**Background**

University survey groups and technical colleges fly instruments over crops, rivers and quarries. They start from grass, and their own technicians do the repairs with hand tools. They need a hexacopter drone with tall landing gear, so that an instrument can hang below it and stay clear of the ground.

**Goals**

- Carry a payload of 2.5 kg and hover with it for 20 minutes, with a fifth of the charge left.
- Thrust of at least 1.8 times the loaded weight.
- With one motor stopped, hold up the full load long enough to land.
- Free room below the payload mount: 400 mm high and 150 mm wide.
- 8 kg ready to fly without payload, so that one person can carry it.
- Battery changed in the field without tools.

**Constraints**

- Kept assembled in a trailer: at most 2.0 m over the turning propellers, and 750 mm high.
- The groups' instruments clamp to two parallel 12 mm rods, 80 mm apart, or are strapped on. They take 12 V and 2 A by an XT30 plug.
- The groups own chargers for six-cell lithium packs (22.2 V).
- It must bear a landing at 3 g with payload, even on one end of the landing gear. A touchdown at 1.5 m/s must leave it fit to fly.
- It must stand on a 15 degree slope.
- Grass, dust and dew; a shower on the way home mustn't bring it down.
- The pilot must be able to stop all rotors from a distance, and isolate the drives by hand on the ground.
- 50 a year. It is a middle-priced product: cost matters, but less than repair in the field.
- The maker is a small engineering firm with the usual metalworking, plastics and electronics assembly. Its suppliers offer casting, forging, moulding, extrusion, printing, composites, circuit boards and catalogue parts.

---

**1. What is lifted, and what hits the ground**

I size for 11.6 kg loaded: 9.1 kg of aircraft and 2.5 kg of payload. That weighs 114 N, or 19 N a rotor in hover.

A 3 g landing is 341 N, so 171 N a skid when level. The worst case is all of it on one end of a skid. The foam ends 324 mm from the middle and the struts stand at ±95 mm, so the nearer strut takes 341 × (324 + 95) / 190 = 752 N.

**2. Six rotors inside 2 m**

Three coaxial pairs would need only three arms. At the 2.0 m limit they could swing propellers of about 900 mm. At the same thrust, torque grows with diameter: 0.53 × 900 / 559 = 0.85 N m in hover. That means heavier motors and slower response.

I choose a flat ring of six on a 1,200 mm wheelbase, with the nose between two arms. The arms are fixed, since the aircraft is stored assembled, and rise outward by 2.5 degrees. The 22-inch propellers (559 mm) leave about 39 mm between tips. 24-inch ones (610 mm) would overlap.

**3. Drives that still carry with one stopped**

If one motor stops, the opposite one must idle to keep balance. Four rotors then carry 114 / 4 = 28.5 N each, at about 0.79 N m and 20 A. That sets the lasting rating.

A bought 5210 outrunner with 240 rpm/V gives 0.040 N m per ampere, so hover takes 13 A. Open throttle gives an estimated 39 N a rotor, and 6 × 39 / 114 = 2.1. The propeller sits directly on the bell, so there is no reducer, and the motor's own two bearings carry it. Each speed controller is limited to 30 A, which holds a full pack to 42 N.

**4. Arms: stiffness before strength**

At 42 N the tube sees 42 × 416 mm = 17.5 N m at the outer root clamp. A stock 25 x 21 carbon tube has a section modulus of 770 mm³, so the stress is 23 MPa of 600.

Stiffness decides. A 20 x 16 tube has only 48% of it. I estimate the arms' first modes at 43 to 56 Hz, which overlaps the hover speed of 2,750 rpm (46 Hz). Propellers must therefore be balanced.

Speed controllers under the motors would add 55 g to each arm's end and lower these modes. They lie on the hub's bottom plate instead.

Split clamps need no holes for bolts in the tube. A dowel at the hub and one at the motor stop it from twisting.

**5. A hub that grips twelve clamps**

One plate with the tubes on top would take every arm and leg moment in bending. Two plates, 44 mm apart, take them mostly in their planes.

Each arm sits in two clamps 100 mm apart. The outer one carries 42 × 520 / 100 = 218 N. A 19 mm and a 24 mm half make up each clamp. They swap places between the two stations, and that gives the 2.5 degrees with two kinds of half.

Carbon plates would be lighter. But the eight press nuts for the payload need metal that flows into their knurl, and 6061 sheet is cheaper to cut at 50 a year. The plates are 1.9 mm below and 1.52 mm above. I pay for this in mass.

**6. Legs for a slope and a hard landing**

Upright legs would stand 98 mm from the centreline. With the centre of mass taken at 570 mm, above its true height, they would tip at 10 degrees. Splayed by 18 degrees they reach a 510 mm track, which tips at 24 degrees.

The strut is 20 x 17 carbon. On one end of a skid, bending at the socket's mouth is 752 × 147 mm = 110 N m, or 294 MPa. With side bending I estimate 360 MPa of 600.

One block between the plates stands on each socket, so that the moment enters the plates as a couple. Loose spacers could rack.

**7. Payload rails**

Two 12 x 10 carbon tubes, 80 mm apart, hang in rubber grommets. A strap tray clamps to them. At 3 g the payload puts 19 N on each tray clamp, 85 mm from a hanger: 1.6 N m, or 18 MPa in the rail.

**8. Battery on top, under a dome**

Below the hub the pack would take the instrument's room, so it lies on the top plate. Hover takes about 1,150 W. A 22 Ah pack gives 22.2 × 22 × 0.8 / 1,150 = 0.34 h.

Three quarter-turn wing studs and four snap pegs hold the dome. The satellite receiver's lead has slack, so the dome can be laid aside.

The flight controller and its tray weigh 60 g. On four silicone balls of 0.37 N/mm they ring at 25 Hz, below the hover speed.

**9. Current, signals and the compass**

- Mains are 8 AWG: 52 A in hover, 168 A at open throttle. Plus and minus run side by side, to keep their field from the compass.
- A round board feeds six XT60 sockets. Every power lead to it plugs in.
- Three 16 AWG phases run inside each arm. The tube's bushes have a 16 mm bore, so the 14 mm motor plug passes.
- A latching key under the nose isolates the drives with the rotors at rest. The stop in flight is the radio's kill switch.

**Making it, at 50 a year**

- Hub, motor, mount and tray plates: laser-cut 6061. Flat outlines need no tooling.
- Clamp halves: sawn flat bar with a milled seat.
- Standoffs, dome posts, propeller caps, strut sockets, nylon tube bushes: turned. Leg blocks, rail hangers, tray clamps: milled.
- Antenna bracket: 5052, cut and bent once.
- Tees and battery cradles: printed in nylon powder, as the tees' crossing bores, slit and ears would need a costly mould.
- Dome: vacuum formed in ASA, with draft in its pockets.
- Skid caps: moulded rubber. Foam sleeves: cut from tube. Battery pads: cut from foam sheet.
- Distribution board: FR4 with heavy inner copper.
- Conformal coating: acrylic, brushed onto the distribution board once its sockets are soldered, and onto the circuits of speed controllers, current sensor and control receiver. All contacts are masked.
- Bought: carbon tubes (cut to length, those of arms and struts also drilled), motors, propellers, electronics, grommets, latches, fasteners.

**Putting it together**

1. Build each motor on its plate, then clamp it to its arm.
2. Build the two legs, the payload rails and the top plate as groups.
3. Screw the twelve lower root halves to the bottom plate on their dowels. Fit board, speed controllers and standoffs.
4. Lay in each arm, bolt its upper halves down and plug in its motor.
5. Fit the mains loom and leg blocks, then the top plate.
6. Bolt on the legs from above and hang the payload group from below.
7. Fit flight controller, battery, dome and propellers. The arming key goes in last.

For service, a propeller comes off with two screws and a leg, with its skid, with eight. The unplugged, unbolted board lifts out through the top plate's 102 mm opening. An arm needs the top plate off.

**Check against the brief**

- Payload 2.5 kg: met by calculation, 6 × 39 = 234 N of thrust for 114 N.
- Hover 20 minutes: not shown. 20.4 by calculation, but only about 20 if the instrument draws its full 24 W. Less mass elsewhere, or a pack that stores more for the same mass, must give a margin; then to be tested.
- Thrust: 2.1 times the weight by estimate; to be tested.
- One motor stopped: the other four run right at their lasting 20 A, with no margin; to be tested. They can't steer heading apart from tilt, so the flight controller must be set to give up heading.
- Room below the mount, 400 by 150 mm: met, 456 mm under the screw heads and 200 mm between the struts.
- Mass 8 kg: missed, about 9.1 kg. Battery 2.55, drives 1.6, carbon tubes 1.2; the rest is metal, wiring and fittings. No cheap change takes out 1.1 kg, so I ask the buyer: is 9.1 kg still one person's load, or is 8 kg worth paying for a lighter battery and hub?
- Battery change without tools: met, with three wing studs, two straps and a plug.
- Span and height: met, 1,754 of 2,000 and 638 of 750 mm.
- Rods, 12 V supply and six-cell pack: met, 12 mm rails 80 mm apart, 2 A by XT30, and 22.2 V.
- Landing at 3 g: on one end of a skid I estimate 219 MPa in the hub plates, which yield from 240. To be tested. A tenth in hand is too little for an estimate, so the change under the next point must lower this stress too.
- Touchdown at 1.5 m/s: missed. The struts should hold, but I expect the bottom plate to yield in spots at the leg blocks. It must be inspected after such a landing. To end this, the hub plates need doublers at the leg blocks, sized by calculation and proved in drop tests; their mass must be saved elsewhere, as the hover time has none to spare. The model that follows doesn't have these doublers, and can't be released without them.
- Slope of 15 degrees: met, 24.
- Grass, dust and dew: not shown. The open motors, with 0.4 mm air gaps, must be run in all three.
- Shower: to be tested. The dome sheds rain, but hub and motors are open at the sides. The electronics in the hub therefore get a conformal coating (not in the model yet), and the speed controllers' cooling must be checked with it on.
- Isolation by hand: met, as the key breaks the pack's plus lead. Remote stop, by the pilot's radio: to be tested.
- Repair with hand tools: met for a propeller and a leg. For an arm, 52 screws hold the top plate. I ask the buyer: is that a job for the field, or must the hub change?
- Cost: not costed; this must be done before release.

Other open points: the arms' modes lie near hover speed, and stiffer tubes or roots that lift them clear must be worked out. The flight controller's mount is soft sideways, at an estimated 12 Hz, and needs stiffer balls if that disturbs its control in flight tests. The compass must be calibrated against current on each aircraft.

design.py (build123d, millimetres) builds the pieces and their assembly, and ends with product, the parts list, where each made piece names the folder of its shop programs. Its other words: bodies: what moves as one, the first standing still; joins: how the copies of a body hold; joints: a tree, each at 0 in the pose drawn; cables: drawn only; order: each copy with the way it comes from, and how far; show: about six seconds of the product at work; in_place: wound, tied or threaded where it sits; carries: the load of its use; yearly: how many are made in a year; spec: the ratings, loads, sizes and flows of such a product; turn: leaves its place by turning; drives: what moves each axis; tools: tool points with their payload; balances: it walks, flies, swims or balances. Part 1 of 2:

FILE: design.py
"""Hexacopter of 1200 mm wheelbase on tall skid gear. The nose points to -x."""
from collections import namedtuple
from math import acos, cos, degrees, pi, radians, sin, tan

from build123d import *


THIN, THICK = 1.52, 1.9
# Tubes are stock roll-wrapped carbon, 110 GPa and 600 MPa lengthwise, which the supplier cuts and drills.
# On the hub, the arms' first modes are 43 to 56 Hz: below the blades' 81 to 92 Hz, but near the rotor's own speed, so propellers are flown balanced.
# A touchdown at 1.5 m/s asks 360 MPa of the struts, and so does 3 g on one end of a skid.
ARM_WALL, STRUT_WALL, SKID_WALL, RAIL_WALL = 2, 1.5, 1.5, 1
M3, M3_CORE, M3_CLEAR = 3, 2.5, 3.4
LEAD_IN = 0.3
EDGE_BREAK = 0.3  # on both faces of the hub plates, wherever a hand, strap, tie, lead or damper meets an edge; left undrawn

# Arms
WHEELBASE = 1200
ARMS = 6
ARM_ANGLES = [30 + 360 / ARMS * k for k in range(ARMS)]
BAY_ANGLES = [angle + 180 / ARMS for angle in ARM_ANGLES]  # the bays between the arms
DIHEDRAL = 2.5
ARM_D, ARM_LENGTH, ARM_OVERHANG = 25, 568, 40
BUSH_BORE, BUSH_LENGTH, BUSH_FLANGE, BUSH_PLAY = 16, 5, 1.5, 0.1  # the motor's plug passes through

# Split clamps
CLAMP_W, CLAMP_T, CLAMP_BOLTS, CLAMP_CORNER = 42, 8, 33, 1
LOW_BAR, HIGH_BAR = 19, 24  # the halves are sawn from flat bar, and stand 1 apart on the tube
ROOT_THREAD, LOW_TAPPED = 9.5, 1  # for the bolt that draws two root halves together, and the side it has in the low one
ROOT_RADIUS, ROOT_SPAN = 130, 100
MOUNT_HEIGHT, MOUNT_SPAN = 39, 70
DOWEL_D, DOWEL_SEAT, DOWEL_CLEAR = 3, 2.98, 3.2
MOUNT_DOWEL, ROOT_DOWEL, ROOT_DOWEL_OFFSET = 10, 12, 1  # off centre, so that a root half fits one way round only

# Hub
HUB_Z, HUB_GAP = 495, 44
HUB_NOSE, HUB_SIDE, HUB_CORNER = (205, 60), (45, 192), 12
WING_RADIUS, WING_W = 240, 40
ARM_WINDOW, WING_WINDOW, WING_WINDOW_AT = (70, 28), (32, 20), 212
BAY_WINDOW, TAIL_WINDOW, BAY_WINDOW_AT = (50, 22), (36, 50), 125
PLUG_WINDOW, PLUG_WINDOW_AT = (22, 42), 97  # finger and thumb grip each motor's plug from below
RIM_WINDOW, RIM_WINDOW_AT, LOW_RIM_WINDOW_AT = (24, 64), 152, 168
COOLING_WINDOW, COOLING_WINDOW_AT = (26, 16), 137
TOP_OPENING, BOTTOM_OPENING, WINDOW_CORNER = 102, 46, 6  # unplugged and unbolted, the board lifts out through the top
STANDOFF_D, STANDOFF_AT, STANDOFF_THREAD = 7, (172, 50), 8
PRESS_NUT_HOLE = 4.2  # seat of an M3 self-clinching nut

# Motor mount
MOUNT_PLATE, MOUNT_CORNER, MOUNT_WINDOW = (82, 43), 5, (50, 24)
MOTOR_PAD_D, MOTOR_PAD_BORE = 50, 15
LEAD_TIE_AT, LEAD_TIE_SPAN, LEAD_TIE_W, PHASE_D = 28, 9, 2.5, 2.6
MOTOR_PCD = 32  # four M3, the usual face of 60 mm outrunners

# Motor: a catalogue outrunner of size 5210. Heights are from its plate
MOTOR_D, MOTOR_H = 59, 25.5
BASE_D, BASE_RIM, BASE_TOP_D, BASE_H = 46, 2.5, 39, 6.2
BASE_NOTCH_W, BASE_NOTCH_FROM = 10, 13
STEM_H = 18.5
STATOR_D, STATOR_BORE, STATOR_Z, STATOR_H, SLOTS, COIL_END = 52, 20, 8.5, 10, 24, 1.5
RING_BORE, RING_Z, RING_H = 56.2, 8, 11.5
POLES, AIR_GAP, TOOTH_W = 28, 0.4, 2.2
BELL_FLOOR, BELL_RECESS_D, BELL_BOSS_D, BELL_BOSS_Z = 20.5, 53.6, 18, 19
BELL_RIM, BELL_HUB_D = 1.2, 24
VENTS, VENT_D, VENT_AT, VENT_ARC = 6, 10, 19.5, 20
SHAFT_D, SHAFT_PLAY, SHAFT_TOP, SHAFT_CLIP = 6, 0.06, 32, (9, 1)

# Propeller 22 x 7.2, with the usual flange: a 6 mm pilot and two M3 on a 12 mm circle
PROP_HUB_D, PROP_HUB_H, PROP_BORE, PROP_PCD = 28, 8, 6.1, 12
CAP_D, CAP_T, CAP_EDGE = 24, 2.5, 0.5
BLADE = [  # radius, chord, thickness, pitch angle, height of the chord's middle
    (8, 21, 7, 0, 4), (20, 21, 6.5, 6, 4.5), (35, 28, 5.5, 19, 6.5), (55, 43, 5, 23, 9), (80, 52, 4.6, 20, 10),
    (110, 51, 4, 15, 8.5), (150, 45, 3.3, 11, 7), (195, 36, 2.5, 8.5, 6), (235, 27, 1.9, 7, 6), (262, 19, 1.4, 6.5, 7),
    (279.5, 7, 0.8, 6, 9)]
BLADE_ANGLES = [19, 95, 56, 103, 1, 60]

# Landing gear
TRACK, STRUT_SPACING, SPLAY = 510, 190, 18
STRUT_D, STRUT_FOOT = 20, 10
SKID_D, SKID_LENGTH, FOAM_D, SOFT_GRIP = 16, 714, 26, 0.4
SKID_CAP_D, SKID_CAP_LENGTH, SKID_CAP_END = 20, 36, 3
FOAM_LENGTH, MIDDLE_FOAM_LENGTH = 200, 140
TEE_WALL, TEE_LENGTH, TEE_H, TEE_SLIT = 3.5, 46, 44, 1.5
TEE_BOLT_SPAN, TEE_EAR_D, TEE_EAR_T = 35, 10, 14
TEE_EAR_HEIGHTS = (14.5, 37)
TEE_CROSS_AT, TEE_CROSS_W = 26, 28  # a bolt through tee and strut
TEE_BOLT_LENGTH, TEE_CROSS_LENGTH = 20, 35
WASHER, NUT_FLANGE = (9, 0.8), (8, 0.6)  # at 0.3 N m they press the nylon with 12 MPa at most
SOCKET_D, SOCKET_HEAD, SOCKET_NECK_D, SOCKET_DEPTH, SOCKET_BORE = 40, 14, 28, 32, 20.1
SOCKET_FLATS, SOCKET_FLAT_LENGTH, SOCKET_BOLT_AT = 25, 16, 24
SOCKET_SCREWS, SOCKET_THREAD, LEG_SPACER_RIM, LEG_SPACER_BORE = (26, 16), 8.5, 4, 21
SPIGOT_D, SPIGOT_LENGTH, SPIGOT_HOLE = 5, 1.6, 5.4  # each leg spacer is piloted in the bottom plate

# Payload rails: the usual 12 mm tubes, 80 apart
RAIL_D, RAIL_LENGTH, RAIL_SPACING, RAIL_DROP = 12, 480, 80, 20
RAIL_PLUG_HEAD, RAIL_PLUG_LENGTH = 2, 10
RAIL_GROMMET_BORE = 11  # pushed on wet; their grip alone holds the rails lengthwise
HANGER_SPACING, HANGER_D, HANGER_BORE, HANGER_FOOT, HANGER_FILLET, HANGER_SCREWS = 310, 24, 16, (52, 4), 5, 42
TRAY, TRAY_DROP, TRAY_CLAMP_SPACING = (160, 116), 14, 140
TRAY_WINDOW, TRAY_WINDOW_AT, TRAY_PAYLOAD_HOLES = (44, 40), (-28, 0), (100, 60)
TRAY_CLAMP_W, TRAY_CLAMP_TOP, TRAY_CLAMP_SCREWS, TRAY_CLAMP_SLIT, TRAY_CLAMP_THREAD = 27, 9, 19, 1.5, 8
STRAP_W, STRAP_T, STRAP_SLOT = 30, 1.5, 4
STRAP_X, STRAP_TAIL_Y, STRAP_BUCKLE_Y = 40, -48, -25
STRAP_TAIL = [(0, 0), (0, -8), (-7, -70), (-6, -130), (3, -145), (8, -205), (8, -340)]  # sway and drop

# Dome
DOME_D, DOME_H, DOME_CROWN_D, DOME_X, DOME_WALL = 394, 66, 116, -15, 1.2
DOME_SKIRT = 4  # how far the forming tool runs on below the rim
DOME_NOTCH_W, DOME_NOTCH_TO, DOME_NOTCH_CORNER = 48, 168, 6
LATCH_ANGLES, PEG_ANGLES, POCKET_AT = [0, 165, 195], [75, 120, 240, 285], 173
POCKET_W, POCKET_FLOOR, POCKET_DRAFT, POCKET_CORNER, POCKET_LIP = 12, 17, 8, 1.5, 2.5
POCKET_HOLE, GROMMET_LIP = 6, 1.5  # the dome floats in a grommet at each pocket
POST_H = 23.5
PEG_D, PEG_HEAD_D, PEG_HEAD_H, PEG_TIP_D = 4, 4.6, 3, 2.5
LATCH_HEAD, LATCH_WING = (9, 1.5), (10, 2.5, 12)
LATCH_FLATS, LATCH_LIP, LATCH_PIN, LATCH_PLAY, LATCH_SQUEEZE = 8, 2, (1.5, 5.6), 0.2, 0.3
PUCK_D, PUCK_H, PUCK_X = 68, 20, 25
PUCK_TAPE = 0.1
DOME_GROMMET_X, DOME_GROMMET_HOLE, DOME_GROMMET_LIP = -22, 10, 1  # the puck's plug passes through

# Antenna, on an SMA bulkhead with a 1/4-36 thread
ANTENNA_X, ANTENNA_Z, ANTENNA_BASE, ANTENNA_LENGTH, ANTENNA_DROOP = -186, 23, 45, 237, 39
ANTENNA_D, ANTENNA_TIP_D, SMA_D, SMA_HOLE, SMA_LENGTH, SMA_PITCH = 14, 8, 6.35, 6.6, 9, 0.706
BRACKET_W, BRACKET_FOOT, BRACKET_H, BRACKET_BEND, BRACKET_CORNER, BRACKET_SCREWS = 28, 24, 31, 1.6, 3, (18, 16)

# Electrics under the covers
BATTERY, BATTERY_EDGE = (190, 120, 50), 4  # a flat pack, two stacks of three cells
CRADLE_FROM, CRADLE_FLOOR, CRADLE_WALL, CRADLE_H, CRADLE_PLAY, CRADLE_CHEEK = 52, 4, 3, 18, 0.5, 20
CRADLE_BOSS_D, CRADLE_BOSS_H, CRADLE_SCREWS, CRADLE_PILOT, HEAD_ROOM = 8, 12, 28, 2.3, 6.5
PAD, PAD_AT = (38, 90, 2), 73
BATTERY_STRAP_W, BATTERY_STRAP_SPACING = 20, 70
BOARD_D, BOARD_T, BOARD_HOLES, BOARD_HOLE_D, BOARD_LIFT, BOARD_SPACER_D = 98, 2, 45, 3.2, 10, 7
BRANCH_AT, BRANCH_TURN, BOARD_SIGNAL = 42, -22, (41, 9)  # supply and throttle sockets in their bay
BOARD_MAINS, BOARD_HARNESS, BOARD_SENSOR, BOARD_PAYLOAD = (-25, 0), (4, 27), (-11, 20), (6, -9)
ESC, ESC_FROM, TIE_AT, TIE_W, TIE_T = (55, 26, 16), 108, 116, 3.6, 1
MOTOR_PLUG_D, MOTOR_PLUG_CORNER, MOTOR_PLUG_LENGTH, MOTOR_PLUG_IN = 14, 3.5, 16, 6  # MT60
# Two-pole plugs: the socket's shroud, its wall, the plug's nose and grip, the poles' pitch, and their holes in the board
Plug = namedtuple("Plug", "shroud wall nose grip pitch hole")
POWER = Plug((14, 32, 10), 1.2, 9, 10, 16, 4.6)  # 8 mm contacts
XT60 = Plug((8.2, 15.6, 12), 0.8, 7, 12, 7.2, 4.5)
XT30 = Plug((5.2, 10.2, 8), 0.6, 5, 10, 5, 1.8)
PIN_PLAY, PIN_LENGTH = 0.2, 3
POWER_SCREWS, POWER_FLANGE, POWER_CUP_D, POWER_CUPS = 41, (15, 49, 4), 9, 8
CATCH_W, CATCH_T, CATCH_GAP, CATCH_BARB, CATCH_AT, CATCH_LEAD = 8, 1.4, 1.4, 0.6, 4.5, 2.5
CATCH_WEB, CATCH_PLAY = 0.7, 0.2
SOCKET_POST_FLATS, SOCKET_POST_STUD = 5.5, 6
MAINS_D, BRANCH_D = 6, 3.5  # 8 and 14 AWG
PLUG_GRIP = 0.1  # a plug is held in its socket by friction
ARMING_AT = (-192, 10)
BATTERY_SOCKET_AT = (-142, -39)
SENSOR, SENSOR_AT, SENSOR_EYE = (12, 22, 30), (-124, -28), 20
RECEIVER, RECEIVER_AT = (18, 36, 9), (193, -22)
RADIO, RADIO_AT = (46, 28, 12), (-129, 14)
CONTROLLER, CONTROLLER_Y, CONTROLLER_TRAY = (70, 44, 16), 98, (98, 50)
DAMPERS, DAMPER_HOLE, DAMPER_H = (84, 36), 6, 12
DAMPER_D, DAMPER_WALL, DAMPER_BORE = 16, 0.5, 4  # four carry 60 g at 25 Hz upright and 12 Hz sideways
HARNESS_AT, HARNESS_HOLE = (66, 98), 14
PAYLOAD_SOCKET, PAYLOAD_SOCKET_AT = (10, 14, 6), (6, 20)  # between the lanes of the straps

# Sizes that follow from these
DECK_Z = HUB_Z + THICK
CEILING_Z = DECK_Z + HUB_GAP
ROOF_Z = CEILING_Z + THIN
ROOT_RISE = ROOT_SPAN / 2 * tan(radians(DIHEDRAL))
LOW_CENTRE, HIGH_CENTRE = HUB_GAP / 2 - ROOT_RISE, HUB_GAP / 2 + ROOT_RISE
MOTOR_AT = (WHEELBASE / 2 - ROOT_RADIUS) / cos(radians(DIHEDRAL))
ARM_FROM = MOTOR_AT + ARM_OVERHANG - ARM_LENGTH
ARM_DOWELS = [-(ROOT_SPAN / 2 - ROOT_DOWEL_OFFSET + (ARM_D - ARM_WALL) / 2 * sin(radians(DIHEDRAL))) / cos(radians(DIHEDRAL)) - ARM_FROM,
              MOTOR_AT - MOUNT_SPAN / 2 - ARM_FROM]
FOAM_WALL = (FOAM_D - SKID_D + SOFT_GRIP) / 2
STRUT_REACH = (HUB_Z - FOAM_D / 2) / cos(radians(SPLAY))
STRUT_LENGTH = STRUT_REACH - STRUT_FOOT
SOCKET_Y = TRACK / 2 - STRUT_REACH * sin(radians(SPLAY))
RAIL_Z = HUB_Z - RAIL_DROP
TRAY_Z = RAIL_Z - TRAY_DROP - THIN
DOME_Z = ROOF_Z + POST_H + GROMMET_LIP + DOME_WALL - POCKET_FLOOR
GROMMET_H = DOME_WALL + 2 * GROMMET_LIP
POCKET_ANGLES = LATCH_ANGLES + PEG_ANGLES
DOME_ARC = (((DOME_D - DOME_CROWN_D) / 2) ** 2 + DOME_H ** 2) / (2 * DOME_H)
BOARD_TOP = DECK_Z + BOARD_LIFT + BOARD_T
CONTROLLER_Z = ROOF_Z + DAMPER_H + THIN
BATTERY_Z = ROOF_Z + CRADLE_FLOOR + PAD[2]
CRADLE_STOP = BATTERY[0] / 2 + CRADLE_PLAY
SOCKET_POST_H = HUB_GAP - POWER_FLANGE[2]

UP = (Align.CENTER, Align.CENTER, Align.MIN)
DOWN = (Align.CENTER, Align.CENTER, Align.MAX)
SIDES = (1, -1)


def turned(x, y, angle):
    """The point x, y turned about the origin."""
    c, s = cos(radians(angle)), sin(radians(angle))
    return x * c - y * s, x * s + y * c


def grid(width, depth, x=0, y=0):
    """The four corners of a rectangle about x, y."""
    return [(x + i * width / 2, y + j * depth / 2) for j in SIDES for i in SIDES]


def spokes(angles, radius):
    return [Rot(0, 0, angle) * Pos(radius, 0) for angle in angles]


# On one diagonal of each arm's root the long bolts come from above, on the other from below; a short screw faces each.
BOLTS_DOWN, BOLTS_UP = ([turned(ROOT_RADIUS - side * ROOT_SPAN / 2, hand * side * CLAMP_BOLTS / 2, angle) for angle in ARM_ANGLES for side in SIDES] for hand in SIDES)
ROOT_BOLTS = BOLTS_DOWN + BOLTS_UP
ROOT_DOWELS = [turned(ROOT_RADIUS - side * ROOT_SPAN / 2 + ROOT_DOWEL_OFFSET, 0, angle) for side in SIDES for angle in ARM_ANGLES]
STANDOFFS = [turned(STANDOFF_AT[0], side * STANDOFF_AT[1], angle) for angle in BAY_ANGLES for side in SIDES]
POCKETS = [turned(POCKET_AT, 0, angle) for angle in POCKET_ANGLES]
POSTS = [(DOME_X + x, y) for x, y in POCKETS]
MOTOR_SCREWS = [turned(MOTOR_PCD / 2, 0, 45 + 90 * k) for k in range(4)]
PROP_SCREWS = [(side * PROP_PCD / 2, 0) for side in SIDES]
STRUT_TOPS = grid(STRUT_SPACING, 2 * SOCKET_Y)
SOCKET_BOLTS = [spot for x, y in STRUT_TOPS for spot in grid(*SOCKET_SCREWS, x, y)]
TEE_EARS = [(side * TEE_BOLT_SPAN / 2, z) for z in TEE_EAR_HEIGHTS for side in SIDES]
BOARD_BOLTS = grid(BOARD_HOLES, BOARD_HOLES)
BRANCH_ANGLES = [angle + BRANCH_TURN for angle in BAY_ANGLES]
CRADLE_BOSSES = grid(2 * (CRADLE_STOP + CRADLE_PLAY) + CRADLE_BOSS_D, CRADLE_SCREWS)
HANGERS = grid(HANGER_SPACING, RAIL_SPACING)
HANGER_NUTS = [(x, y + side * HANGER_SCREWS / 2) for x, y in HANGERS for side in SIDES]
TRAY_CLAMPS = grid(TRAY_CLAMP_SPACING, RAIL_SPACING)
PINCH_SCREWS, TRAY_SCREWS = (grid(TRAY_CLAMP_SPACING, RAIL_SPACING + side * TRAY_CLAMP_SCREWS) for side in SIDES)
BRACKET_BOLTS = [(ANTENNA_X + BRACKET_SCREWS[0], side * BRACKET_SCREWS[1] / 2) for side in SIDES]
ARMING_SCREWS, BATTERY_SOCKET_SCREWS = ([(x, y + side * POWER_SCREWS / 2) for side in SIDES] for x, y in (ARMING_AT, BATTERY_SOCKET_AT))


# ---------------------------------------------------------------- hub

def hub_outline():
    """What both hub plates share: outline, windows along the arms, and the holes of clamps, standoffs and legs."""
    quarter = [HUB_NOSE, *(turned(WING_RADIUS, -side * WING_W / 2, ARM_ANGLES[0]) for side in SIDES), HUB_SIDE]
    half = quarter + [(-x, y) for x, y in reversed(quarter)]
    with BuildSketch() as sketch:
        Polygon(*half, *[(-x, -y) for x, y in half], align=None)
        fillet(sketch.vertices(), HUB_CORNER)
        with Locations(spokes(ARM_ANGLES, ROOT_RADIUS)):
            RectangleRounded(*ARM_WINDOW, WINDOW_CORNER, mode=Mode.SUBTRACT)
        with Locations(spokes([angle for angle in ARM_ANGLES if angle % 90], WING_WINDOW_AT)):
            RectangleRounded(*WING_WINDOW, WINDOW_CORNER, mode=Mode.SUBTRACT)
        with Locations(ROOT_BOLTS + STANDOFFS + SOCKET_BOLTS):
            Circle(M3_CLEAR / 2, mode=Mode.SUBTRACT)
    return sketch.sketch


def make_bottom_plate():
    outline = hub_outline()
    with BuildPart() as plate:
        extrude(outline, THICK)
        with BuildSketch():
            Circle(BOTTOM_OPENING / 2)
            with Locations(spokes(BAY_ANGLES, COOLING_WINDOW_AT)):
                RectangleRounded(*COOLING_WINDOW, WINDOW_CORNER)
            with Locations(spokes(BAY_ANGLES, PLUG_WINDOW_AT)):
                RectangleRounded(*PLUG_WINDOW, WINDOW_CORNER)
            with Locations(spokes([angle for angle in BAY_ANGLES if angle % 180], LOW_RIM_WINDOW_AT)):
                RectangleRounded(*RIM_WINDOW, WINDOW_CORNER)
            with Locations(spokes(BAY_ANGLES, TIE_AT)), GridLocations(0, ESC[1] + 2 * TIE_T, 1, 2):
                SlotOverall(2 * TIE_W, 3 * TIE_T)
            with Locations(ARMING_AT):
                RectangleRounded(POWER.shroud[0] + 0.6, POWER.shroud[1] + 0.6, 1)
            with Locations(ARMING_SCREWS + BATTERY_SOCKET_SCREWS + BOARD_BOLTS):
                Circle(M3_CLEAR / 2)
            with Locations(ROOT_DOWELS):
                Circle(DOWEL_CLEAR / 2)
            with Locations(SOCKET_BOLTS):
                Circle(SPIGOT_HOLE / 2)
            with Locations(HANGER_NUTS):
                Circle(PRESS_NUT_HOLE / 2)
        extrude(amount=THICK, mode=Mode.SUBTRACT)
    return plate.part


def make_top_plate():
    outline = hub_outline()
    with BuildPart() as plate:
        extrude(outline, THIN)
        with BuildSketch():
            Circle(TOP_OPENING / 2)
            with Locations(spokes(BAY_ANGLES[3:5], BAY_WINDOW_AT)):
                RectangleRounded(*BAY_WINDOW, WINDOW_CORNER)
            with Locations((BAY_WINDOW_AT, 0)):
                RectangleRounded(*TAIL_WINDOW, WINDOW_CORNER)
            with Locations(spokes(BAY_ANGLES[:2], RIM_WINDOW_AT)):
                RectangleRounded(*RIM_WINDOW, WINDOW_CORNER)
            with Locations(grid(BATTERY_STRAP_SPACING, BATTERY[1] + STRAP_SLOT - 1)):
                SlotOverall(BATTERY_STRAP_W + STRAP_SLOT + 1, STRAP_SLOT)
            with Locations(BATTERY_SOCKET_AT):
                RectangleRounded(POWER.shroud[0] + 0.6, POWER.shroud[1] + 0.6, 1)
            with Locations(POSTS + BRACKET_BOLTS + BATTERY_SOCKET_SCREWS + CRADLE_BOSSES):
                Circle(M3_CLEAR / 2)
            with Locations(grid(*DAMPERS, 0, CONTROLLER_Y)):
                Circle(DAMPER_HOLE / 2)
            with Locations(HARNESS_AT):
                Circle(HARNESS_HOLE / 2)
        extrude(amount=THIN, mode=Mode.SUBTRACT)
    return plate.part


def make_standoff():
    """Tapped M3 from both ends."""
    with BuildPart() as standoff:
        Cylinder(STANDOFF_D / 2, HUB_GAP, align=UP)
        chamfer(standoff.edges().filter_by(GeomType.CIRCLE), LEAD_IN)
        with Locations(Pos(0, 0, HUB_GAP), Rot(180, 0, 0)):
            Cylinder(M3 / 2, STANDOFF_THREAD, align=DOWN, mode=Mode.SUBTRACT)
            Cylinder(M3_CORE / 2, STANDOFF_THREAD + 2, align=DOWN, mode=Mode.SUBTRACT)
    return standoff.part


def make_leg_spacer():
    """One block stands on each strut socket and can't rack, so that the hub plates take the leg's moment in their planes.
    Its spigots keep it in place while the leg is off."""
    with BuildPart() as spacer:
        with BuildSketch():
            RectangleRounded(*(pitch + 2 * LEG_SPACER_RIM for pitch in SOCKET_SCREWS), LEG_SPACER_RIM)
        extrude(amount=HUB_GAP)
        Hole(LEG_SPACER_BORE / 2)
        with Locations(grid(*SOCKET_SCREWS)):
            Cylinder(SPIGOT_D / 2, SPIGOT_LENGTH, align=DOWN)
            chamfer(spacer.edges().group_by(Axis.Z)[0], LEAD_IN)
            Hole(M3_CLEAR / 2)
    return spacer.part


def clamp_half(height, centre, slope):
    """Half a tube clamp, standing on its plate. The seat lies at the height centre and rises along x by slope."""
    with BuildPart() as half:
        Box(CLAMP_T, CLAMP_W, height, align=UP)
        with Locations(Pos(0, 0, centre) * Rot(0, 90 - slope, 0)):
            Cylinder(ARM_D / 2, 2 * CLAMP_T, mode=Mode.SUBTRACT)
    return half.part


def root_clamp(height, centre, side):
    """On one side it is tapped, for its plate's screw and for the other half's bolt; its own bolt passes through the other side.
    So the arms are clamped to the bottom plate before the top plate goes on, and no bolt grips in a half that is turned round."""
    blank = clamp_half(height, centre, DIHEDRAL)
    with BuildPart() as half:
        add(blank)
        with Locations((0, -side * CLAMP_BOLTS / 2)):
            Hole(M3_CLEAR / 2)
        with Locations((0, side * CLAMP_BOLTS / 2)):
            Hole(M3_CORE / 2)
            Cylinder(M3 / 2, STANDOFF_THREAD, align=UP, mode=Mode.SUBTRACT)
        with Locations((0, side * CLAMP_BOLTS / 2, LOW_BAR)):
            Cylinder(M3 / 2, ROOT_THREAD, align=DOWN, mode=Mode.SUBTRACT)
            Cylinder(M3_CLEAR / 2, height, align=UP, mode=Mode.SUBTRACT)
        with Locations((ROOT_DOWEL_OFFSET, 0)):
            Hole(DOWEL_SEAT / 2)
    return half.part


def make_low_root_clamp():
    """Under the tube at the inner station, and turned over above it at the outer one: that gives the dihedral."""
    return root_clamp(LOW_BAR, LOW_CENTRE, LOW_TAPPED)


def make_high_root_clamp():
    return root_clamp(HIGH_BAR, HIGH_CENTRE, -LOW_TAPPED)


# ---------------------------------------------------------------- arms

def tube(d, length, wall):
    with BuildPart() as part:
        with BuildSketch(Plane.YZ):
            Circle(d / 2)
            Circle(d / 2 - wall, mode=Mode.SUBTRACT)
        extrude(amount=length)
    return part.part


def make_arm_tube():
    """Two holes in its underside sit on the dowels of hub and mount, so that the motor can't twist."""
    with BuildPart() as arm:
        with BuildSketch(Plane.YZ):
            Circle(ARM_D / 2)
            Circle(ARM_D / 2 - ARM_WALL, mode=Mode.SUBTRACT)
        extrude(amount=ARM_LENGTH)
        with Locations([(x, 0) for x in ARM_DOWELS]):
            Cylinder(DOWEL_CLEAR / 2, ARM_D, align=DOWN, mode=Mode.SUBTRACT)
    return arm.part


def make_tube_bush():
    """Keeps the motor leads off the cut end of the tube."""
    with BuildPart() as bush:
        Cylinder(ARM_D / 2, BUSH_FLANGE, align=UP)
        Cylinder(ARM_D / 2 - ARM_WALL - BUSH_PLAY / 2, BUSH_LENGTH, align=DOWN)
        Hole(BUSH_BORE / 2)
        for end in bush.faces().sort_by(Axis.Z)[0], bush.faces().sort_by(Axis.Z)[-1]:
            chamfer(end.edges(), 2 * LEAD_IN)
    return bush.part


def make_mount_clamp():
    blank = clamp_half(LOW_BAR, MOUNT_HEIGHT / 2, 0)
    with BuildPart() as half:
        add(blank)
        with GridLocations(0, CLAMP_BOLTS, 1, 2):
            Hole(M3_CLEAR / 2)
        Hole(DOWEL_SEAT / 2)
    return half.part


def make_motor_plate():
    with BuildPart() as plate:
        with BuildSketch():
            RectangleRounded(*MOUNT_PLATE, MOUNT_CORNER)
            Circle(MOTOR_PAD_D / 2)
            with Locations((LEAD_TIE_AT, 0)), GridLocations(0, LEAD_TIE_SPAN + 2 * TIE_T, 1, 2):
                SlotOverall(2 * LEAD_TIE_W, 2.5 * TIE_T, mode=Mode.SUBTRACT)
        extrude(amount=THICK)
        Hole(MOTOR_PAD_BORE / 2)
        with Locations(grid(MOUNT_SPAN, CLAMP_BOLTS) + MOTOR_SCREWS):
            Hole(M3_CLEAR / 2)
    return plate.part


def make_mount_plate():
    with BuildPart() as plate:
        with BuildSketch():
            RectangleRounded(*MOUNT_PLATE, MOUNT_CORNER)
            RectangleRounded(*MOUNT_WINDOW, WINDOW_CORNER, mode=Mode.SUBTRACT)
        extrude(amount=THIN)
        with Locations(grid(MOUNT_SPAN, CLAMP_BOLTS)):
            Hole(M3_CLEAR / 2)
    return plate.part


# ---------------------------------------------------------------- motors and propellers

def make_motor_base():
    # The motor's fixed part; the leads leave by one of four notches. Its two preloaded ball bearings are drawn as one with the stem
    bore, stem = (SHAFT_D + SHAFT_PLAY) / 2, STATOR_BORE / 2
    with BuildPart() as base:
        with BuildSketch(Plane.XZ):
            Polygon((bore, 0), (BASE_D / 2, 0), (BASE_D / 2, BASE_RIM), (BASE_TOP_D / 2, BASE_H), (stem, BASE_H), (stem, STEM_H), (bore, STEM_H), align=None)
        revolve(axis=Axis.Z)
        with BuildSketch(), PolarLocations(BASE_NOTCH_FROM + BASE_D / 2, 4):
            SlotOverall(BASE_D, BASE_NOTCH_W)
        extrude(amount=BASE_H, mode=Mode.SUBTRACT)
        with Locations(MOTOR_SCREWS):
            Hole(M3 / 2)
    return base.part


def make_motor_bell():
    # The motor's output, to which the propeller is screwed. Shaft, spacer and clip are drawn as one with it
    rim = RING_Z + RING_H
    with BuildPart() as bell:
        with BuildSketch(Plane.XZ):
            Polygon((0, BELL_BOSS_Z), (BELL_BOSS_D / 2, BELL_BOSS_Z), (BELL_BOSS_D / 2, BELL_FLOOR), (BELL_RECESS_D / 2, BELL_FLOOR), (BELL_RECESS_D / 2, rim),
                    (MOTOR_D / 2, rim), (MOTOR_D / 2, rim + BELL_RIM), (BELL_HUB_D / 2, MOTOR_H), (0, MOTOR_H), align=None)
        revolve(axis=Axis.Z)
        with BuildSketch(Plane.XY.offset(BELL_FLOOR)), PolarLocations(0, VENTS):
            SlotArc(CenterArc((0, 0), VENT_AT, -VENT_ARC / 2, VENT_ARC, mode=Mode.PRIVATE), VENT_D)
        extrude(amount=MOTOR_H, mode=Mode.SUBTRACT)
        with Locations(PROP_SCREWS):
            Hole(M3 / 2, 2 * MOTOR_H)
        with Locations((0, 0, -SHAFT_PLAY)):
            Cylinder(SHAFT_D / 2, SHAFT_TOP, align=UP)
            Cylinder(SHAFT_CLIP[0] / 2, SHAFT_CLIP[1], align=DOWN)
        chamfer(bell.edges().sort_by(Axis.Z)[-1], LEAD_IN)
        with Locations((0, 0, BELL_BOSS_Z)):
            Cylinder(SHAFT_CLIP[0] / 2 - 0.5, BELL_BOSS_Z - STEM_H - SHAFT_PLAY, align=DOWN)
    return bell.part


def make_stator():
    """A stack of insulated 0.2 mm electrical steel, with a coil on each tooth."""
    yoke, shoe = STATOR_BORE / 2 + 4.5, STATOR_D / 2 - 1
    with BuildPart() as stator:
        with BuildSketch(Plane.XY.offset(STATOR_Z)):
            Circle(STATOR_D / 2)
            Circle(shoe, mode=Mode.SUBTRACT)
            with PolarLocations(shoe, SLOTS, 180 / SLOTS):
                Rectangle(4, 1.5, mode=Mode.SUBTRACT)
            with PolarLocations((yoke + shoe) / 2, SLOTS):
                Rectangle(shoe - yoke + 1, TOOTH_W)
            Circle(yoke)
            Circle(STATOR_BORE / 2, mode=Mode.SUBTRACT)
        extrude(amount=STATOR_H)
        with BuildSketch(Plane.XY.offset(STATOR_Z - COIL_END)), PolarLocations(0, SLOTS):
            Polygon((yoke + 1, -1.7), (shoe - 0.5, -2.7), (shoe - 0.5, 2.7), (yoke + 1, 1.7), align=None)
        extrude(amount=STATOR_H + 2 * COIL_END)
    return stator.part


def make_magnet_ring():
    """A steel flux ring with its arc magnets."""
    with BuildPart() as rotor:
        with BuildSketch(Plane.XY.offset(STATOR_Z)):
            Circle((MOTOR_D + RING_BORE) / 4)
            Circle(STATOR_D / 2 + AIR_GAP, mode=Mode.SUBTRACT)
            with PolarLocations(RING_BORE / 2, POLES):
                Rectangle(6, 1, mode=Mode.SUBTRACT)
        extrude(amount=STATOR_H)
        with BuildSketch(Plane.XY.offset(RING_Z)):
            Circle(MOTOR_D / 2)
            Circle(RING_BORE / 2, mode=Mode.SUBTRACT)
        extrude(amount=RING_H)
    return rotor.part


def blade_section(radius, chord, thickness, pitch, height):
    """A cambered section across x, its leading edge toward +y. At the root it is an oval."""
    formed = min(1, (radius - BLADE[0][0]) / (BLADE[3][0] - BLADE[0][0]))
    faces = []
    for side in SIDES:
        points = []
        for angle in range(0, 181, 30):
            c, s = cos(radians(angle)), sin(radians(angle))
            y, z = turned(chord / 2 * c, side * thickness / 2 * s * (1 + 0.45 * formed * c) + 0.035 * chord * formed * s * s, pitch)
            points.append(Vector(radius, y, height + z))
        faces.append(Edge.make_spline(points, parameters=list(range(len(points)))))
    return Face(Wire(faces))


def propeller(clockwise):
    with BuildPart() as blade:
        loft([blade_section(*row) for row in BLADE])
        if clockwise:
            mirror(about=Plane.XZ, mode=Mode.REPLACE)
    with BuildPart() as prop:
        Cylinder(PROP_HUB_D / 2, PROP_HUB_H, align=UP, rotation=(0, 0, 90))
        with PolarLocations(0, 2):
            add(blade.part)
        Hole(PROP_BORE / 2, 2 * PROP_HUB_H)
        with Locations(PROP_SCREWS):
            Hole(M3_CLEAR / 2, 2 * PROP_HUB_H)
    return prop.part


def make_propeller_cw():
    return propeller(True)


def make_propeller_ccw():
    return propeller(False)


def make_propeller_cap():
    with BuildPart() as cap:
        Cylinder(CAP_D / 2, CAP_T, align=UP)
        chamfer(cap.edges().sort_by(Axis.Z)[-1], CAP_EDGE)
        Hole(PROP_BORE / 2)
        with Locations(PROP_SCREWS):
            Hole(M3_CLEAR / 2)
    return cap.part


# ---------------------------------------------------------------- landing gear

def make_strut_socket():
    """Turned about the strut's axis; its top is cut at the splay angle and lies against the bottom plate."""
    seat = Plane(Rot(-SPLAY, 0, 0))
    with BuildPart() as socket:
        with Locations((0, 0, -SOCKET_HEAD)):
            Cylinder(SOCKET_D / 2, 2 * SOCKET_HEAD, align=UP)
            Cylinder(SOCKET_NECK_D / 2, SOCKET_DEPTH - SOCKET_HEAD, align=DOWN)
        Hole(SOCKET_BORE / 2)
        chamfer(socket.faces().sort_by(Axis.Z)[0].edges(), 2 * LEAD_IN)
        split(bisect_by=seat, keep=Keep.BOTTOM)
        with Locations((0, 0, SOCKET_FLAT_LENGTH - SOCKET_DEPTH)), GridLocations(SOCKET_FLATS + 10, 0, 2, 1):
            Box(10, SOCKET_D, SOCKET_DEPTH, align=DOWN, mode=Mode.SUBTRACT)
        with Locations(Pos(0, 0, -SOCKET_BOLT_AT) * Rot(0, 90, 0)):
            Hole(M3_CLEAR / 2)
        with Locations(seat), Locations(grid(*SOCKET_SCREWS)):
            Cylinder(M3 / 2, SOCKET_THREAD, align=DOWN, mode=Mode.SUBTRACT)
            Cylinder(M3_CORE / 2, SOCKET_THREAD + 2, align=DOWN, mode=Mode.SUBTRACT)
    return socket.part


def make_strut():
    """Its mitred top bears on the bottom plate, and a bolt crosses each end."""
    with BuildPart() as strut:
        with BuildSketch(Plane.XY.offset(-STRUT_LENGTH)):
            Circle(STRUT_D / 2)
            Circle(STRUT_D / 2 - STRUT_WALL, mode=Mode.SUBTRACT)
        extrude(amount=STRUT_LENGTH + STRUT_D)
        split(bisect_by=Plane(Rot(-SPLAY, 0, 0)), keep=Keep.BOTTOM)
        with Locations(Pos(0, 0, -SOCKET_BOLT_AT) * Rot(0, 90, 0), Pos(0, 0, TEE_CROSS_AT - STRUT_REACH) * Rot(90, 0, 0)):
            Hole(M3_CLEAR / 2, STRUT_D)
    return strut.part


def make_tee():
    """It wraps under the skid and is slit above it, so that two bolts pinch the skid and two the strut.
    A fifth goes through the strut, so that the skid stays on however the nylon settles."""
    with BuildPart() as tee:
        Cylinder(SKID_D / 2 + TEE_WALL, TEE_LENGTH, rotation=(0, 90, 0))
        with BuildSketch(Plane.XZ):
            Polygon((0, -2), (SKID_D / 2 + 2, -2), (STRUT_D / 2 + TEE_WALL, STRUT_FOOT - 2), (STRUT_D / 2 + TEE_WALL, TEE_H - 1),
                    (STRUT_D / 2 + TEE_WALL - 1, TEE_H), (0, TEE_H), align=None)
        revolve(axis=Axis.Z)
        with BuildSketch(Plane.XZ), Locations([(0, z) for z in TEE_EAR_HEIGHTS]):
            SlotCenterToCenter(TEE_BOLT_SPAN, TEE_EAR_D)
        extrude(amount=TEE_EAR_T / 2, both=True)
        with Locations((0, 0, TEE_CROSS_AT)):
            Cylinder(TEE_EAR_D / 2, TEE_CROSS_W, rotation=(90, 0, 0))
        Cylinder(SKID_D / 2, TEE_LENGTH, rotation=(0, 90, 0), mode=Mode.SUBTRACT)
        with Locations((0, 0, TEE_H)):
            CounterSinkHole(STRUT_D / 2, STRUT_D / 2 + 2 * LEAD_IN, TEE_H - STRUT_FOOT, 90)
        Box(2 * TEE_LENGTH, TEE_SLIT, TEE_H, align=UP, mode=Mode.SUBTRACT)
        with Locations(Plane.XZ), Locations(*TEE_EARS, (0, TEE_CROSS_AT)):
            Hole(M3_CLEAR / 2)
    return tee.part


def make_skid_tube():
    return tube(SKID_D, SKID_LENGTH, SKID_WALL)


def make_end_sleeve():
    return tube(FOAM_D, FOAM_LENGTH, FOAM_WALL)


def make_middle_sleeve():
    return tube(FOAM_D, MIDDLE_FOAM_LENGTH, FOAM_WALL)


def make_skid_cap():
    with BuildPart() as cap:
        with Locations((0, 0, SKID_CAP_END)):
            Cylinder(SKID_CAP_D / 2, SKID_CAP_LENGTH, align=DOWN)
        fillet(cap.edges().sort_by(Axis.Z)[-1], SKID_CAP_END)
        Cylinder((SKID_D - SOFT_GRIP) / 2, SKID_CAP_LENGTH, align=DOWN, mode=Mode.SUBTRACT)
        chamfer(cap.faces().sort_by(Axis.Z)[0].inner_wires()[0].edges(), 2 * LEAD_IN)
    return cap.part


# ---------------------------------------------------------------- payload rails

def make_rail():
    return tube(RAIL_D, RAIL_LENGTH, RAIL_WALL)


def make_rail_plug():
    with BuildPart() as plug:
        Cylinder(RAIL_D / 2, RAIL_PLUG_HEAD, align=UP)
        fillet(plug.edges().sort_by(Axis.Z)[-1], RAIL_PLUG_HEAD / 2)
        Cylinder((RAIL_D + SOFT_GRIP) / 2 - RAIL_WALL, RAIL_PLUG_LENGTH, align=DOWN)
        chamfer(plug.edges().sort_by(Axis.Z)[0], 2 * LEAD_IN)
    return plug.part


def make_rail_hanger():
    width, foot = HANGER_FOOT
    with BuildPart() as hanger:
        with BuildSketch(Plane.YZ) as outline:
            Circle(HANGER_D / 2)
            Rectangle(HANGER_D, RAIL_DROP, align=(Align.CENTER, Align.MIN))
            with Locations((0, RAIL_DROP - foot / 2)):
                RectangleRounded(width, foot, CLAMP_CORNER)
            fillet([v for v in outline.vertices() if abs(v.Y - RAIL_DROP + foot) < 0.01 and abs(v.X) < HANGER_D / 2 + 0.01], HANGER_FILLET)
            Circle(HANGER_BORE / 2, mode=Mode.SUBTRACT)
        extrude(amount=CLAMP_T / 2, both=True)
        with GridLocations(0, HANGER_SCREWS, 1, 2):
            Hole(M3_CLEAR / 2)
    return hanger.part


def tray_clamp_outline():
    with BuildSketch(Plane.YZ) as outline:
        with Locations((0, -TRAY_DROP)):
            RectangleRounded(TRAY_CLAMP_W, TRAY_DROP + TRAY_CLAMP_TOP, 2 * CLAMP_CORNER, align=(Align.CENTER, Align.MIN))
        Circle(RAIL_D / 2, mode=Mode.SUBTRACT)
    return outline.sketch


def make_tray_clamp():
    """The tray's outer screw crosses the slit and pinches the rail."""
    outline = tray_clamp_outline()
    with BuildPart() as clamp:
        extrude(outline, CLAMP_T / 2, both=True)
        with Locations((0, TRAY_CLAMP_W / 2)):
            Box(CLAMP_T, TRAY_CLAMP_W, TRAY_CLAMP_SLIT, mode=Mode.SUBTRACT)
        with Locations((0, TRAY_CLAMP_SCREWS / 2)):
            Hole(M3 / 2)
            Cylinder(M3_CLEAR / 2, TRAY_DROP, align=DOWN, mode=Mode.SUBTRACT)
        with Locations((0, -TRAY_CLAMP_SCREWS / 2, -TRAY_DROP)):
            Cylinder(M3 / 2, TRAY_CLAMP_THREAD, align=UP, mode=Mode.SUBTRACT)
            Cylinder(M3_CORE / 2, TRAY_CLAMP_THREAD + 2, align=UP, mode=Mode.SUBTRACT)
    return clamp.part


def make_payload_tray():
    with BuildPart() as tray:
        with BuildSketch():
            RectangleRounded(*TRAY, WINDOW_CORNER)
            with Locations(TRAY_WINDOW_AT):
                RectangleRounded(*TRAY_WINDOW, WINDOW_CORNER, mode=Mode.SUBTRACT)
            with Locations([(x, side * y) for x in (STRAP_X, -STRAP_X) for y in (STRAP_TAIL_Y, STRAP_BUCKLE_Y) for side in SIDES]):
                SlotOverall(STRAP_W + STRAP_SLOT + 1, STRAP_SLOT, mode=Mode.SUBTRACT)
        extrude(amount=THIN)
        with Locations(PINCH_SCREWS + TRAY_SCREWS + grid(*TRAY_PAYLOAD_HOLES)):
            Hole(M3_CLEAR / 2)
    return tray.part


def make_payload_strap():
    with BuildPart() as strap:
        with BuildSketch(Plane.XZ.offset(-STRAP_TAIL_Y)):
            Polygon(*[(x - STRAP_W / 2, z) for x, z in STRAP_TAIL], *[(x + STRAP_W / 2, z) for x, z in reversed(STRAP_TAIL)], align=None)
        extrude(amount=STRAP_T / 2, both=True)
        with BuildSketch(Plane.XZ.offset(-STRAP_BUCKLE_Y)):
            Rectangle(STRAP_W, 24, align=(Align.CENTER, Align.MAX))
            with Locations((0, -30)):
                RectangleRounded(STRAP_W + 8, 16, 5)
                RectangleRounded(STRAP_W + 1, 9, 2, mode=Mode.SUBTRACT)
        extrude(amount=STRAP_T / 2, both=True)
        with Locations((0, (STRAP_TAIL_Y + STRAP_BUCKLE_Y) / 2)):
            Box(STRAP_W, STRAP_BUCKLE_Y - STRAP_TAIL_Y + STRAP_T, STRAP_T, align=UP)
    return strap.part


# ---------------------------------------------------------------- dome and antenna

def dome_section(inset, skirt=0):
    """Half the dome's section, inset from its outer face: a flat crown and one arc down to the rim, or past it by skirt."""
    radius, centre = DOME_ARC - inset, Vector(-DOME_CROWN_D / 2, DOME_H - DOME_ARC)
    slope = degrees(acos(-(centre.Y + skirt) / radius))
    arc = [centre + Vector(turned(0, radius, slope * step / 6)) for step in range(7)]
    with BuildSketch(Plane.XZ) as section:
        with BuildLine():
            Spline(arc, tangents=[(-1, 0), turned(-1, 0, slope)])
            Polyline(arc[-1], (0, -skirt), (0, DOME_H - inset), arc[0])
        make_face()
    return section.sketch


def dome_pocket(inset):
    """The room of one fastener's pocket. It is open to the outside, so that rain runs off."""
    with BuildPart() as pocket:
        with BuildSketch(Plane.XY.offset(POCKET_FLOOR - inset)), Locations((POCKET_AT + POCKET_W, 0)):
            SlotCenterToCenter(2 * POCKET_W, POCKET_W + 2 * inset)
        extrude(amount=2 * POCKET_FLOOR, taper=-POCKET_DRAFT)
        fillet(pocket.faces().sort_by(Axis.Z)[0].edges(), POCKET_CORNER + inset)
    return pocket.part


def dome_form(inset, skirt=0):
    """The dome as a solid with its pockets, inset from its outer face."""
    section, pocket = dome_section(inset, skirt), dome_pocket(inset)
    with BuildPart() as form:
        revolve(section, Axis.Z)
        with Locations(spokes(POCKET_ANGLES, 0)):
            add(pocket, mode=Mode.SUBTRACT)
        fillet(form.edges(Select.NEW), POCKET_LIP - inset)
    return form.part


def make_dome():
    outside, inside = dome_form(0), dome_form(DOME_WALL, DOME_SKIRT)
    with BuildPart() as dome:
        add(outside)
        add(inside, mode=Mode.SUBTRACT)
        with BuildSketch(), Locations((-DOME_NOTCH_TO - DOME_NOTCH_W, 0)):
            RectangleRounded(2 * DOME_NOTCH_W, DOME_NOTCH_W, DOME_NOTCH_CORNER)
        extrude(amount=DOME_H, mode=Mode.SUBTRACT)
        with Locations(POCKETS):
            Hole(POCKET_HOLE / 2)
        with Locations((DOME_GROMMET_X - DOME_X, 0)):
            Hole(DOME_GROMMET_HOLE / 2)
    return dome.part


def make_dome_post():
    """Its peg finds a grommet of the dome and snaps through it; both flanks slope, so that the dome pulls off by hand."""
    post, peg, head, neck = STANDOFF_D / 2, PEG_D / 2, PEG_HEAD_D / 2, POST_H + GROMMET_H
    with BuildPart() as part:
        with BuildSketch(Plane.XZ):
            Polygon((0, 0), (post - LEAD_IN, 0), (post, LEAD_IN), (post, POST_H), (peg, POST_H), (peg, neck), (head, neck + head - peg),
                    (head, neck + PEG_HEAD_H / 3), (PEG_TIP_D / 2, neck + PEG_HEAD_H), (0, neck + PEG_HEAD_H), align=None)
        revolve(axis=Axis.Z)
        Cylinder(M3 / 2, STANDOFF_THREAD, align=UP, mode=Mode.SUBTRACT)
        Cylinder(M3_CORE / 2, STANDOFF_THREAD + 2, align=UP, mode=Mode.SUBTRACT)
    return part.part


def make_latch_receptacle():
    # The stud's cross pin enters by the slot and turns under the lip. The lip's cam and detent are left undrawn
    pin_d, pin_length = LATCH_PIN
    with BuildPart() as barrel:
        with BuildSketch():
            RegularPolygon(LATCH_FLATS / 2, 6, major_radius=False)
        extrude(amount=POST_H)
        with Locations((0, 0, POST_H)):
            CounterSinkHole((PEG_D + LATCH_PLAY) / 2, (PEG_D + LATCH_PLAY) / 2 + 2 * LEAD_IN, LATCH_LIP, 90)
            Box(pin_d + LATCH_PLAY, pin_length + LATCH_PLAY, LATCH_LIP, align=DOWN, mode=Mode.SUBTRACT)
        with Locations((0, 0, POST_H - LATCH_LIP)):
            Cylinder(pin_length / 2 + 2 * LATCH_PLAY, 3 * pin_d, align=DOWN, mode=Mode.SUBTRACT)
        Cylinder(M3 / 2, STANDOFF_THREAD, align=UP, mode=Mode.SUBTRACT)
    return barrel.part


def make_latch_stud():
    """Turned by its wing. Locked, it squeezes the dome's grommet; open, its cross pin keeps it captive there. It stands on the receptacle's top."""
    (pin_d, pin_length), (wing, wing_t, wing_h) = LATCH_PIN, LATCH_WING
    head = GROMMET_H - LATCH_SQUEEZE
    with BuildPart() as stud:
        with Locations((0, 0, head)):
            Cylinder(LATCH_HEAD[0] / 2, LATCH_HEAD[1], align=UP)
            Cylinder(PEG_D / 2, head + LATCH_LIP + 2 * pin_d, align=DOWN)
        chamfer(stud.edges().sort_by(Axis.Z)[0], 2 * LEAD_IN)
        with Locations((0, 0, -LATCH_LIP - pin_d / 2)):
            Cylinder(pin_d / 2, pin_length, rotation=(0, 90, 0))
        with BuildSketch(Plane.XZ), Locations((0, head + LATCH_HEAD[1] / 2)):
            RectangleRounded(wing, wing_h, wing / 3, align=(Align.CENTER, Align.MIN))
        extrude(amount=wing_t / 2, both=True)
    return stud.part


def make_satellite_puck():
    with BuildPart() as puck:
        with BuildSketch(Plane.XZ) as section:
            Polygon((0, 0), (PUCK_D / 2 - 8, 0), (PUCK_D / 2 + 2, PUCK_H / 2), (PUCK_D / 2 - 7, PUCK_H - 1), (0, PUCK_H), align=None)
            fillet([v for v in section.vertices() if v.X > 0 and v.Y > 0], 5)
        revolve(axis=Axis.Z)
    return puck.part


def make_antenna_bracket():
    with BuildPart() as bracket:
        with BuildSketch(Plane.XZ) as section:
            Polygon((0, 0), (BRACKET_FOOT, 0), (BRACKET_FOOT, THIN), (THIN, THIN), (THIN, BRACKET_H), (0, BRACKET_H), align=None)
            fillet(section.vertices().sort_by_distance((THIN, THIN))[0], BRACKET_BEND)
            fillet(section.vertices().sort_by_distance((0, 0))[0], BRACKET_BEND + THIN)
        extrude(amount=BRACKET_W / 2, both=True)
        fillet(bracket.edges().filter_by(Axis.X).group_by(Axis.Z)[-1] + bracket.edges().filter_by(Axis.Z).group_by(Axis.X)[-1], BRACKET_CORNER)
        with Locations([(x - ANTENNA_X, y) for x, y in BRACKET_BOLTS]):
            Hole(M3_CLEAR / 2)
        with Locations(Pos(0, 0, ANTENNA_Z) * Rot(0, 90, 0)):
            Hole(SMA_HOLE / 2)
    return bracket.part


def make_antenna():
    # A dipole on its bulkhead. The friction knuckle, which yields to a knock, is drawn as one with it
    with BuildPart() as antenna:
        with Locations(Rot(0, 90, 0)):
            Cylinder(SMA_D / 2, SMA_LENGTH, align=UP)
            Cylinder(ANTENNA_D / 2, ANTENNA_BASE, align=DOWN)
        with Locations(Pos(-ANTENNA_BASE, 0, 0) * Rot(0, -90 - ANTENNA_DROOP, 0)):
            Sphere(ANTENNA_D / 2 + 0.5)
            Cylinder(ANTENNA_D / 2, ANTENNA_LENGTH / 2, align=UP)
            with Locations((0, 0, ANTENNA_LENGTH / 2)):
                Cone(ANTENNA_D / 2, ANTENNA_TIP_D / 2, ANTENNA_LENGTH / 2, align=UP)
        fillet(antenna.edges().filter_by(GeomType.CIRCLE).sort_by(SortBy.DISTANCE)[-1], 2.5)
    return antenna.part

# ---------------------------------------------------------------- electrics

def make_distribution_board():
    with BuildPart() as board:
        Cylinder(BOARD_D / 2, BOARD_T, align=UP)
        with Locations(BOARD_BOLTS):
            Hole(BOARD_HOLE_D / 2)
        for places, kind in (([BOARD_MAINS], POWER), (spokes(BRANCH_ANGLES, BRANCH_AT), XT60), ([BOARD_PAYLOAD], XT30)):
            with Locations(places), GridLocations(0, kind.pitch, 1, 2):
                Hole(kind.hole / 2)
    return board.part


def make_controller_tray():
    with BuildPart() as tray:
        with BuildSketch():
            RectangleRounded(*CONTROLLER_TRAY, WINDOW_CORNER)
        extrude(amount=THIN)
        with Locations(grid(*DAMPERS)):
            Hole(DAMPER_HOLE / 2)
    return tray.part


def make_battery_cradle():
    """One at each end of the pack. Its floor stands 1 above the heads of the root screws, and its wall stops the pack lengthwise and sideways."""
    width, end = BATTERY[1] + 2 * CRADLE_PLAY, CRADLE_STOP + CRADLE_WALL
    bosses = [(x, y) for x, y in CRADLE_BOSSES if x > 0]
    with BuildPart() as cradle:
        with BuildSketch(), Locations((end, 0)):
            RectangleRounded(CRADLE_CHEEK, width + 2 * CRADLE_WALL, CRADLE_WALL, align=(Align.MAX, Align.CENTER))
        extrude(amount=CRADLE_H)
        with Locations((CRADLE_STOP, 0, 0)):
            Box(CRADLE_STOP, width, CRADLE_H, align=(Align.MAX, Align.CENTER, Align.MIN), mode=Mode.SUBTRACT)
        chamfer(cradle.edges().group_by(Axis.Z)[-1].filter_by(lambda e: e.center().X < CRADLE_STOP + 0.1 and abs(e.center().Y) < width / 2 + 0.1), 1)
        with Locations((CRADLE_STOP, 0, 0)):
            Box(CRADLE_STOP - CRADLE_FROM, width, CRADLE_FLOOR, align=(Align.MAX, Align.CENTER, Align.MIN))
        with Locations(bosses):
            Cylinder(CRADLE_BOSS_D / 2, CRADLE_BOSS_H, align=UP)
            Hole(CRADLE_PILOT / 2)
        with Locations([(x, y) for x, y in ROOT_BOLTS if CRADLE_FROM < x < CRADLE_STOP]):
            Hole(HEAD_ROOM / 2)
    return cradle.part


def make_battery_pad():
    with BuildPart() as pad:
        with BuildSketch():
            RectangleRounded(*PAD[:2], WINDOW_CORNER)
            with Locations([(x - PAD_AT, y) for x, y in ROOT_BOLTS if abs(x - PAD_AT) < PAD[0] / 2 and abs(y) < PAD[1] / 2]):
                Circle(HEAD_ROOM / 2, mode=Mode.SUBTRACT)
        extrude(amount=PAD[2])
    return pad.part


def case(size, edge, sockets=()):
    """A bought unit's case, with a socket for a keyed plug at each place given."""
    with BuildPart() as part:
        Box(*size, align=UP)
        fillet(part.edges().filter_by(Axis.Z), edge)
        chamfer(part.edges().group_by(Axis.Z)[-1], edge / 3)
        for place in sockets:
            with Locations(place):
                Box(10, 4.5, 6, mode=Mode.SUBTRACT)
    return part.part


def make_battery():
    with BuildPart() as pack:
        Box(*BATTERY, align=UP)
        fillet(pack.edges(), BATTERY_EDGE)
    return pack.part


def make_flight_controller():
    return case(CONTROLLER, 5, [(x, y, CONTROLLER[2]) for x in (-22, -7, 8, 23) for y in (-12, 0, 12)])


def make_telemetry_radio():
    return case(RADIO, 3, [(10, 6, RADIO[2])])


def make_control_receiver():
    return case(RECEIVER, 2, [(0, 10, RECEIVER[2])])


def make_payload_socket():
    return case(PAYLOAD_SOCKET, 1.5)


def make_current_sensor():
    with BuildPart() as sensor:
        Box(*SENSOR, align=UP)
        fillet(sensor.edges().filter_by(Axis.X).group_by(Axis.Z)[-1], 8)
        with Locations(Pos(0, 0, SENSOR_EYE) * Rot(0, 90, 0)):
            Hole(5.5)
    return sensor.part


def three_poles(d):
    """The section of an MT60 plug: a rounded triangle in a circle of diameter d."""
    with BuildSketch(Plane.YZ) as section:
        RegularPolygon(d / 2 + MOTOR_PLUG_CORNER, 3, rotation=90)
        fillet(section.vertices(), MOTOR_PLUG_CORNER)
    return section.sketch


def make_speed_controller():
    """Its finned heat sink is on top, and the motor's socket in its inner end."""
    length, width, height = ESC
    mouth = three_poles(MOTOR_PLUG_D - PLUG_GRIP)
    with BuildPart() as esc:
        Box(*ESC, align=(Align.MIN, Align.CENTER, Align.MIN))
        fillet(esc.edges().filter_by(Axis.X).group_by(Axis.Z)[-1], 1.5)
        with Locations((length / 2 + 2, 0, height)), GridLocations(0, 4, 1, 5):
            Box(length - 12, 2, 3, align=DOWN, mode=Mode.SUBTRACT)
        extrude(mouth.moved(Pos(0, 0, height / 2)), MOTOR_PLUG_IN, mode=Mode.SUBTRACT)
    return esc.part


def make_motor_plug():
    section = three_poles(MOTOR_PLUG_D)
    with BuildPart() as plug:
        extrude(section, -MOTOR_PLUG_LENGTH)
    return plug.part


def keyed(width, length):
    """The section of a power plug: one end is bevelled, so that it goes in one way only."""
    with BuildSketch() as section:
        Rectangle(width, length)
        chamfer(section.vertices().group_by(Axis.Y)[-1], width / 4)
        fillet(section.vertices().group_by(Axis.Y)[0], 1)
    return section.sketch


def shroud(kind):
    """A socket's shroud, with the mouth that grips its plug."""
    width, length, height = kind.shroud
    outside, mouth = keyed(width, length), keyed(width - 2 * kind.wall - PLUG_GRIP, length - 2 * kind.wall)
    with BuildPart() as socket:
        extrude(outside, height)
        extrude(mouth.moved(Pos(0, 0, height)), -kind.nose, mode=Mode.SUBTRACT)
    return socket.part


def make_board_socket(kind):
    body = shroud(kind)
    with BuildPart() as socket:
        add(body)
        with GridLocations(0, kind.pitch, 1, 2):
            Cylinder((kind.hole - PIN_PLAY) / 2, PIN_LENGTH, align=DOWN)
    return socket.part


def make_power_socket():
    """A panel socket: the shroud goes through the plate, flange and sleeved solder cups stay inside. Two windows take a key's catches."""
    body = shroud(POWER)
    with BuildPart() as socket:
        add(body)
        with Locations((0, 0, POWER.shroud[2] - CATCH_AT)):
            Box(POWER.shroud[0], CATCH_W + 1, CATCH_LEAD, align=DOWN, mode=Mode.SUBTRACT)
        with BuildSketch():
            RectangleRounded(*POWER_FLANGE[:2], 3)
        extrude(amount=-POWER_FLANGE[2])
        with GridLocations(0, POWER.pitch, 1, 2):
            Cylinder(POWER_CUP_D / 2, POWER_CUPS, align=DOWN)
        with GridLocations(0, POWER_SCREWS, 1, 2):
            Hole(M3 / 2)
    return socket.part


def make_plug(kind):
    width, length, _ = kind.shroud
    grip, nose = keyed(width, length), keyed(width - 2 * kind.wall, length - 2 * kind.wall)
    with BuildPart() as plug:
        extrude(grip, kind.grip)
        extrude(nose, -kind.nose)
    return plug.part


def make_arming_key():
    """A plug whose poles are bridged. A catch on each side hooks into the socket and rocks on a thin web; squeezing their tails onto the grip frees it."""
    plug, face = make_plug(POWER), POWER.shroud[0] / 2
    inner, outer, hook = face + CATCH_GAP, face + CATCH_GAP + CATCH_T, -CATCH_AT - CATCH_PLAY
    with BuildPart() as key:
        add(plug)
        with BuildSketch(Plane.XZ):
            Polygon((face - CATCH_BARB, hook), (face - CATCH_BARB, hook - CATCH_BARB), (face + CATCH_PLAY, hook - CATCH_LEAD), (outer, hook - CATCH_LEAD),
                    (outer, POWER.grip), (inner, POWER.grip), (inner, 2 * CATCH_T), (face, 2 * CATCH_T),
                    (face, 2 * CATCH_T - CATCH_WEB), (inner, 2 * CATCH_T - CATCH_WEB), (inner, hook), align=None)
            mirror(about=Plane.YZ)
        extrude(amount=CATCH_W / 2, both=True)
    return key.part


def make_socket_post():
    """Two carry the battery socket on the bottom plate, so that no heavy lead hangs on the top plate."""
    with BuildPart() as post:
        with BuildSketch():
            RegularPolygon(SOCKET_POST_FLATS / 2, 6, major_radius=False)
        extrude(amount=SOCKET_POST_H)
        Cylinder(M3 / 2, SOCKET_POST_H + SOCKET_POST_STUD, align=UP)
        Cylinder(M3 / 2, STANDOFF_THREAD, align=UP, mode=Mode.SUBTRACT)
    return post.part
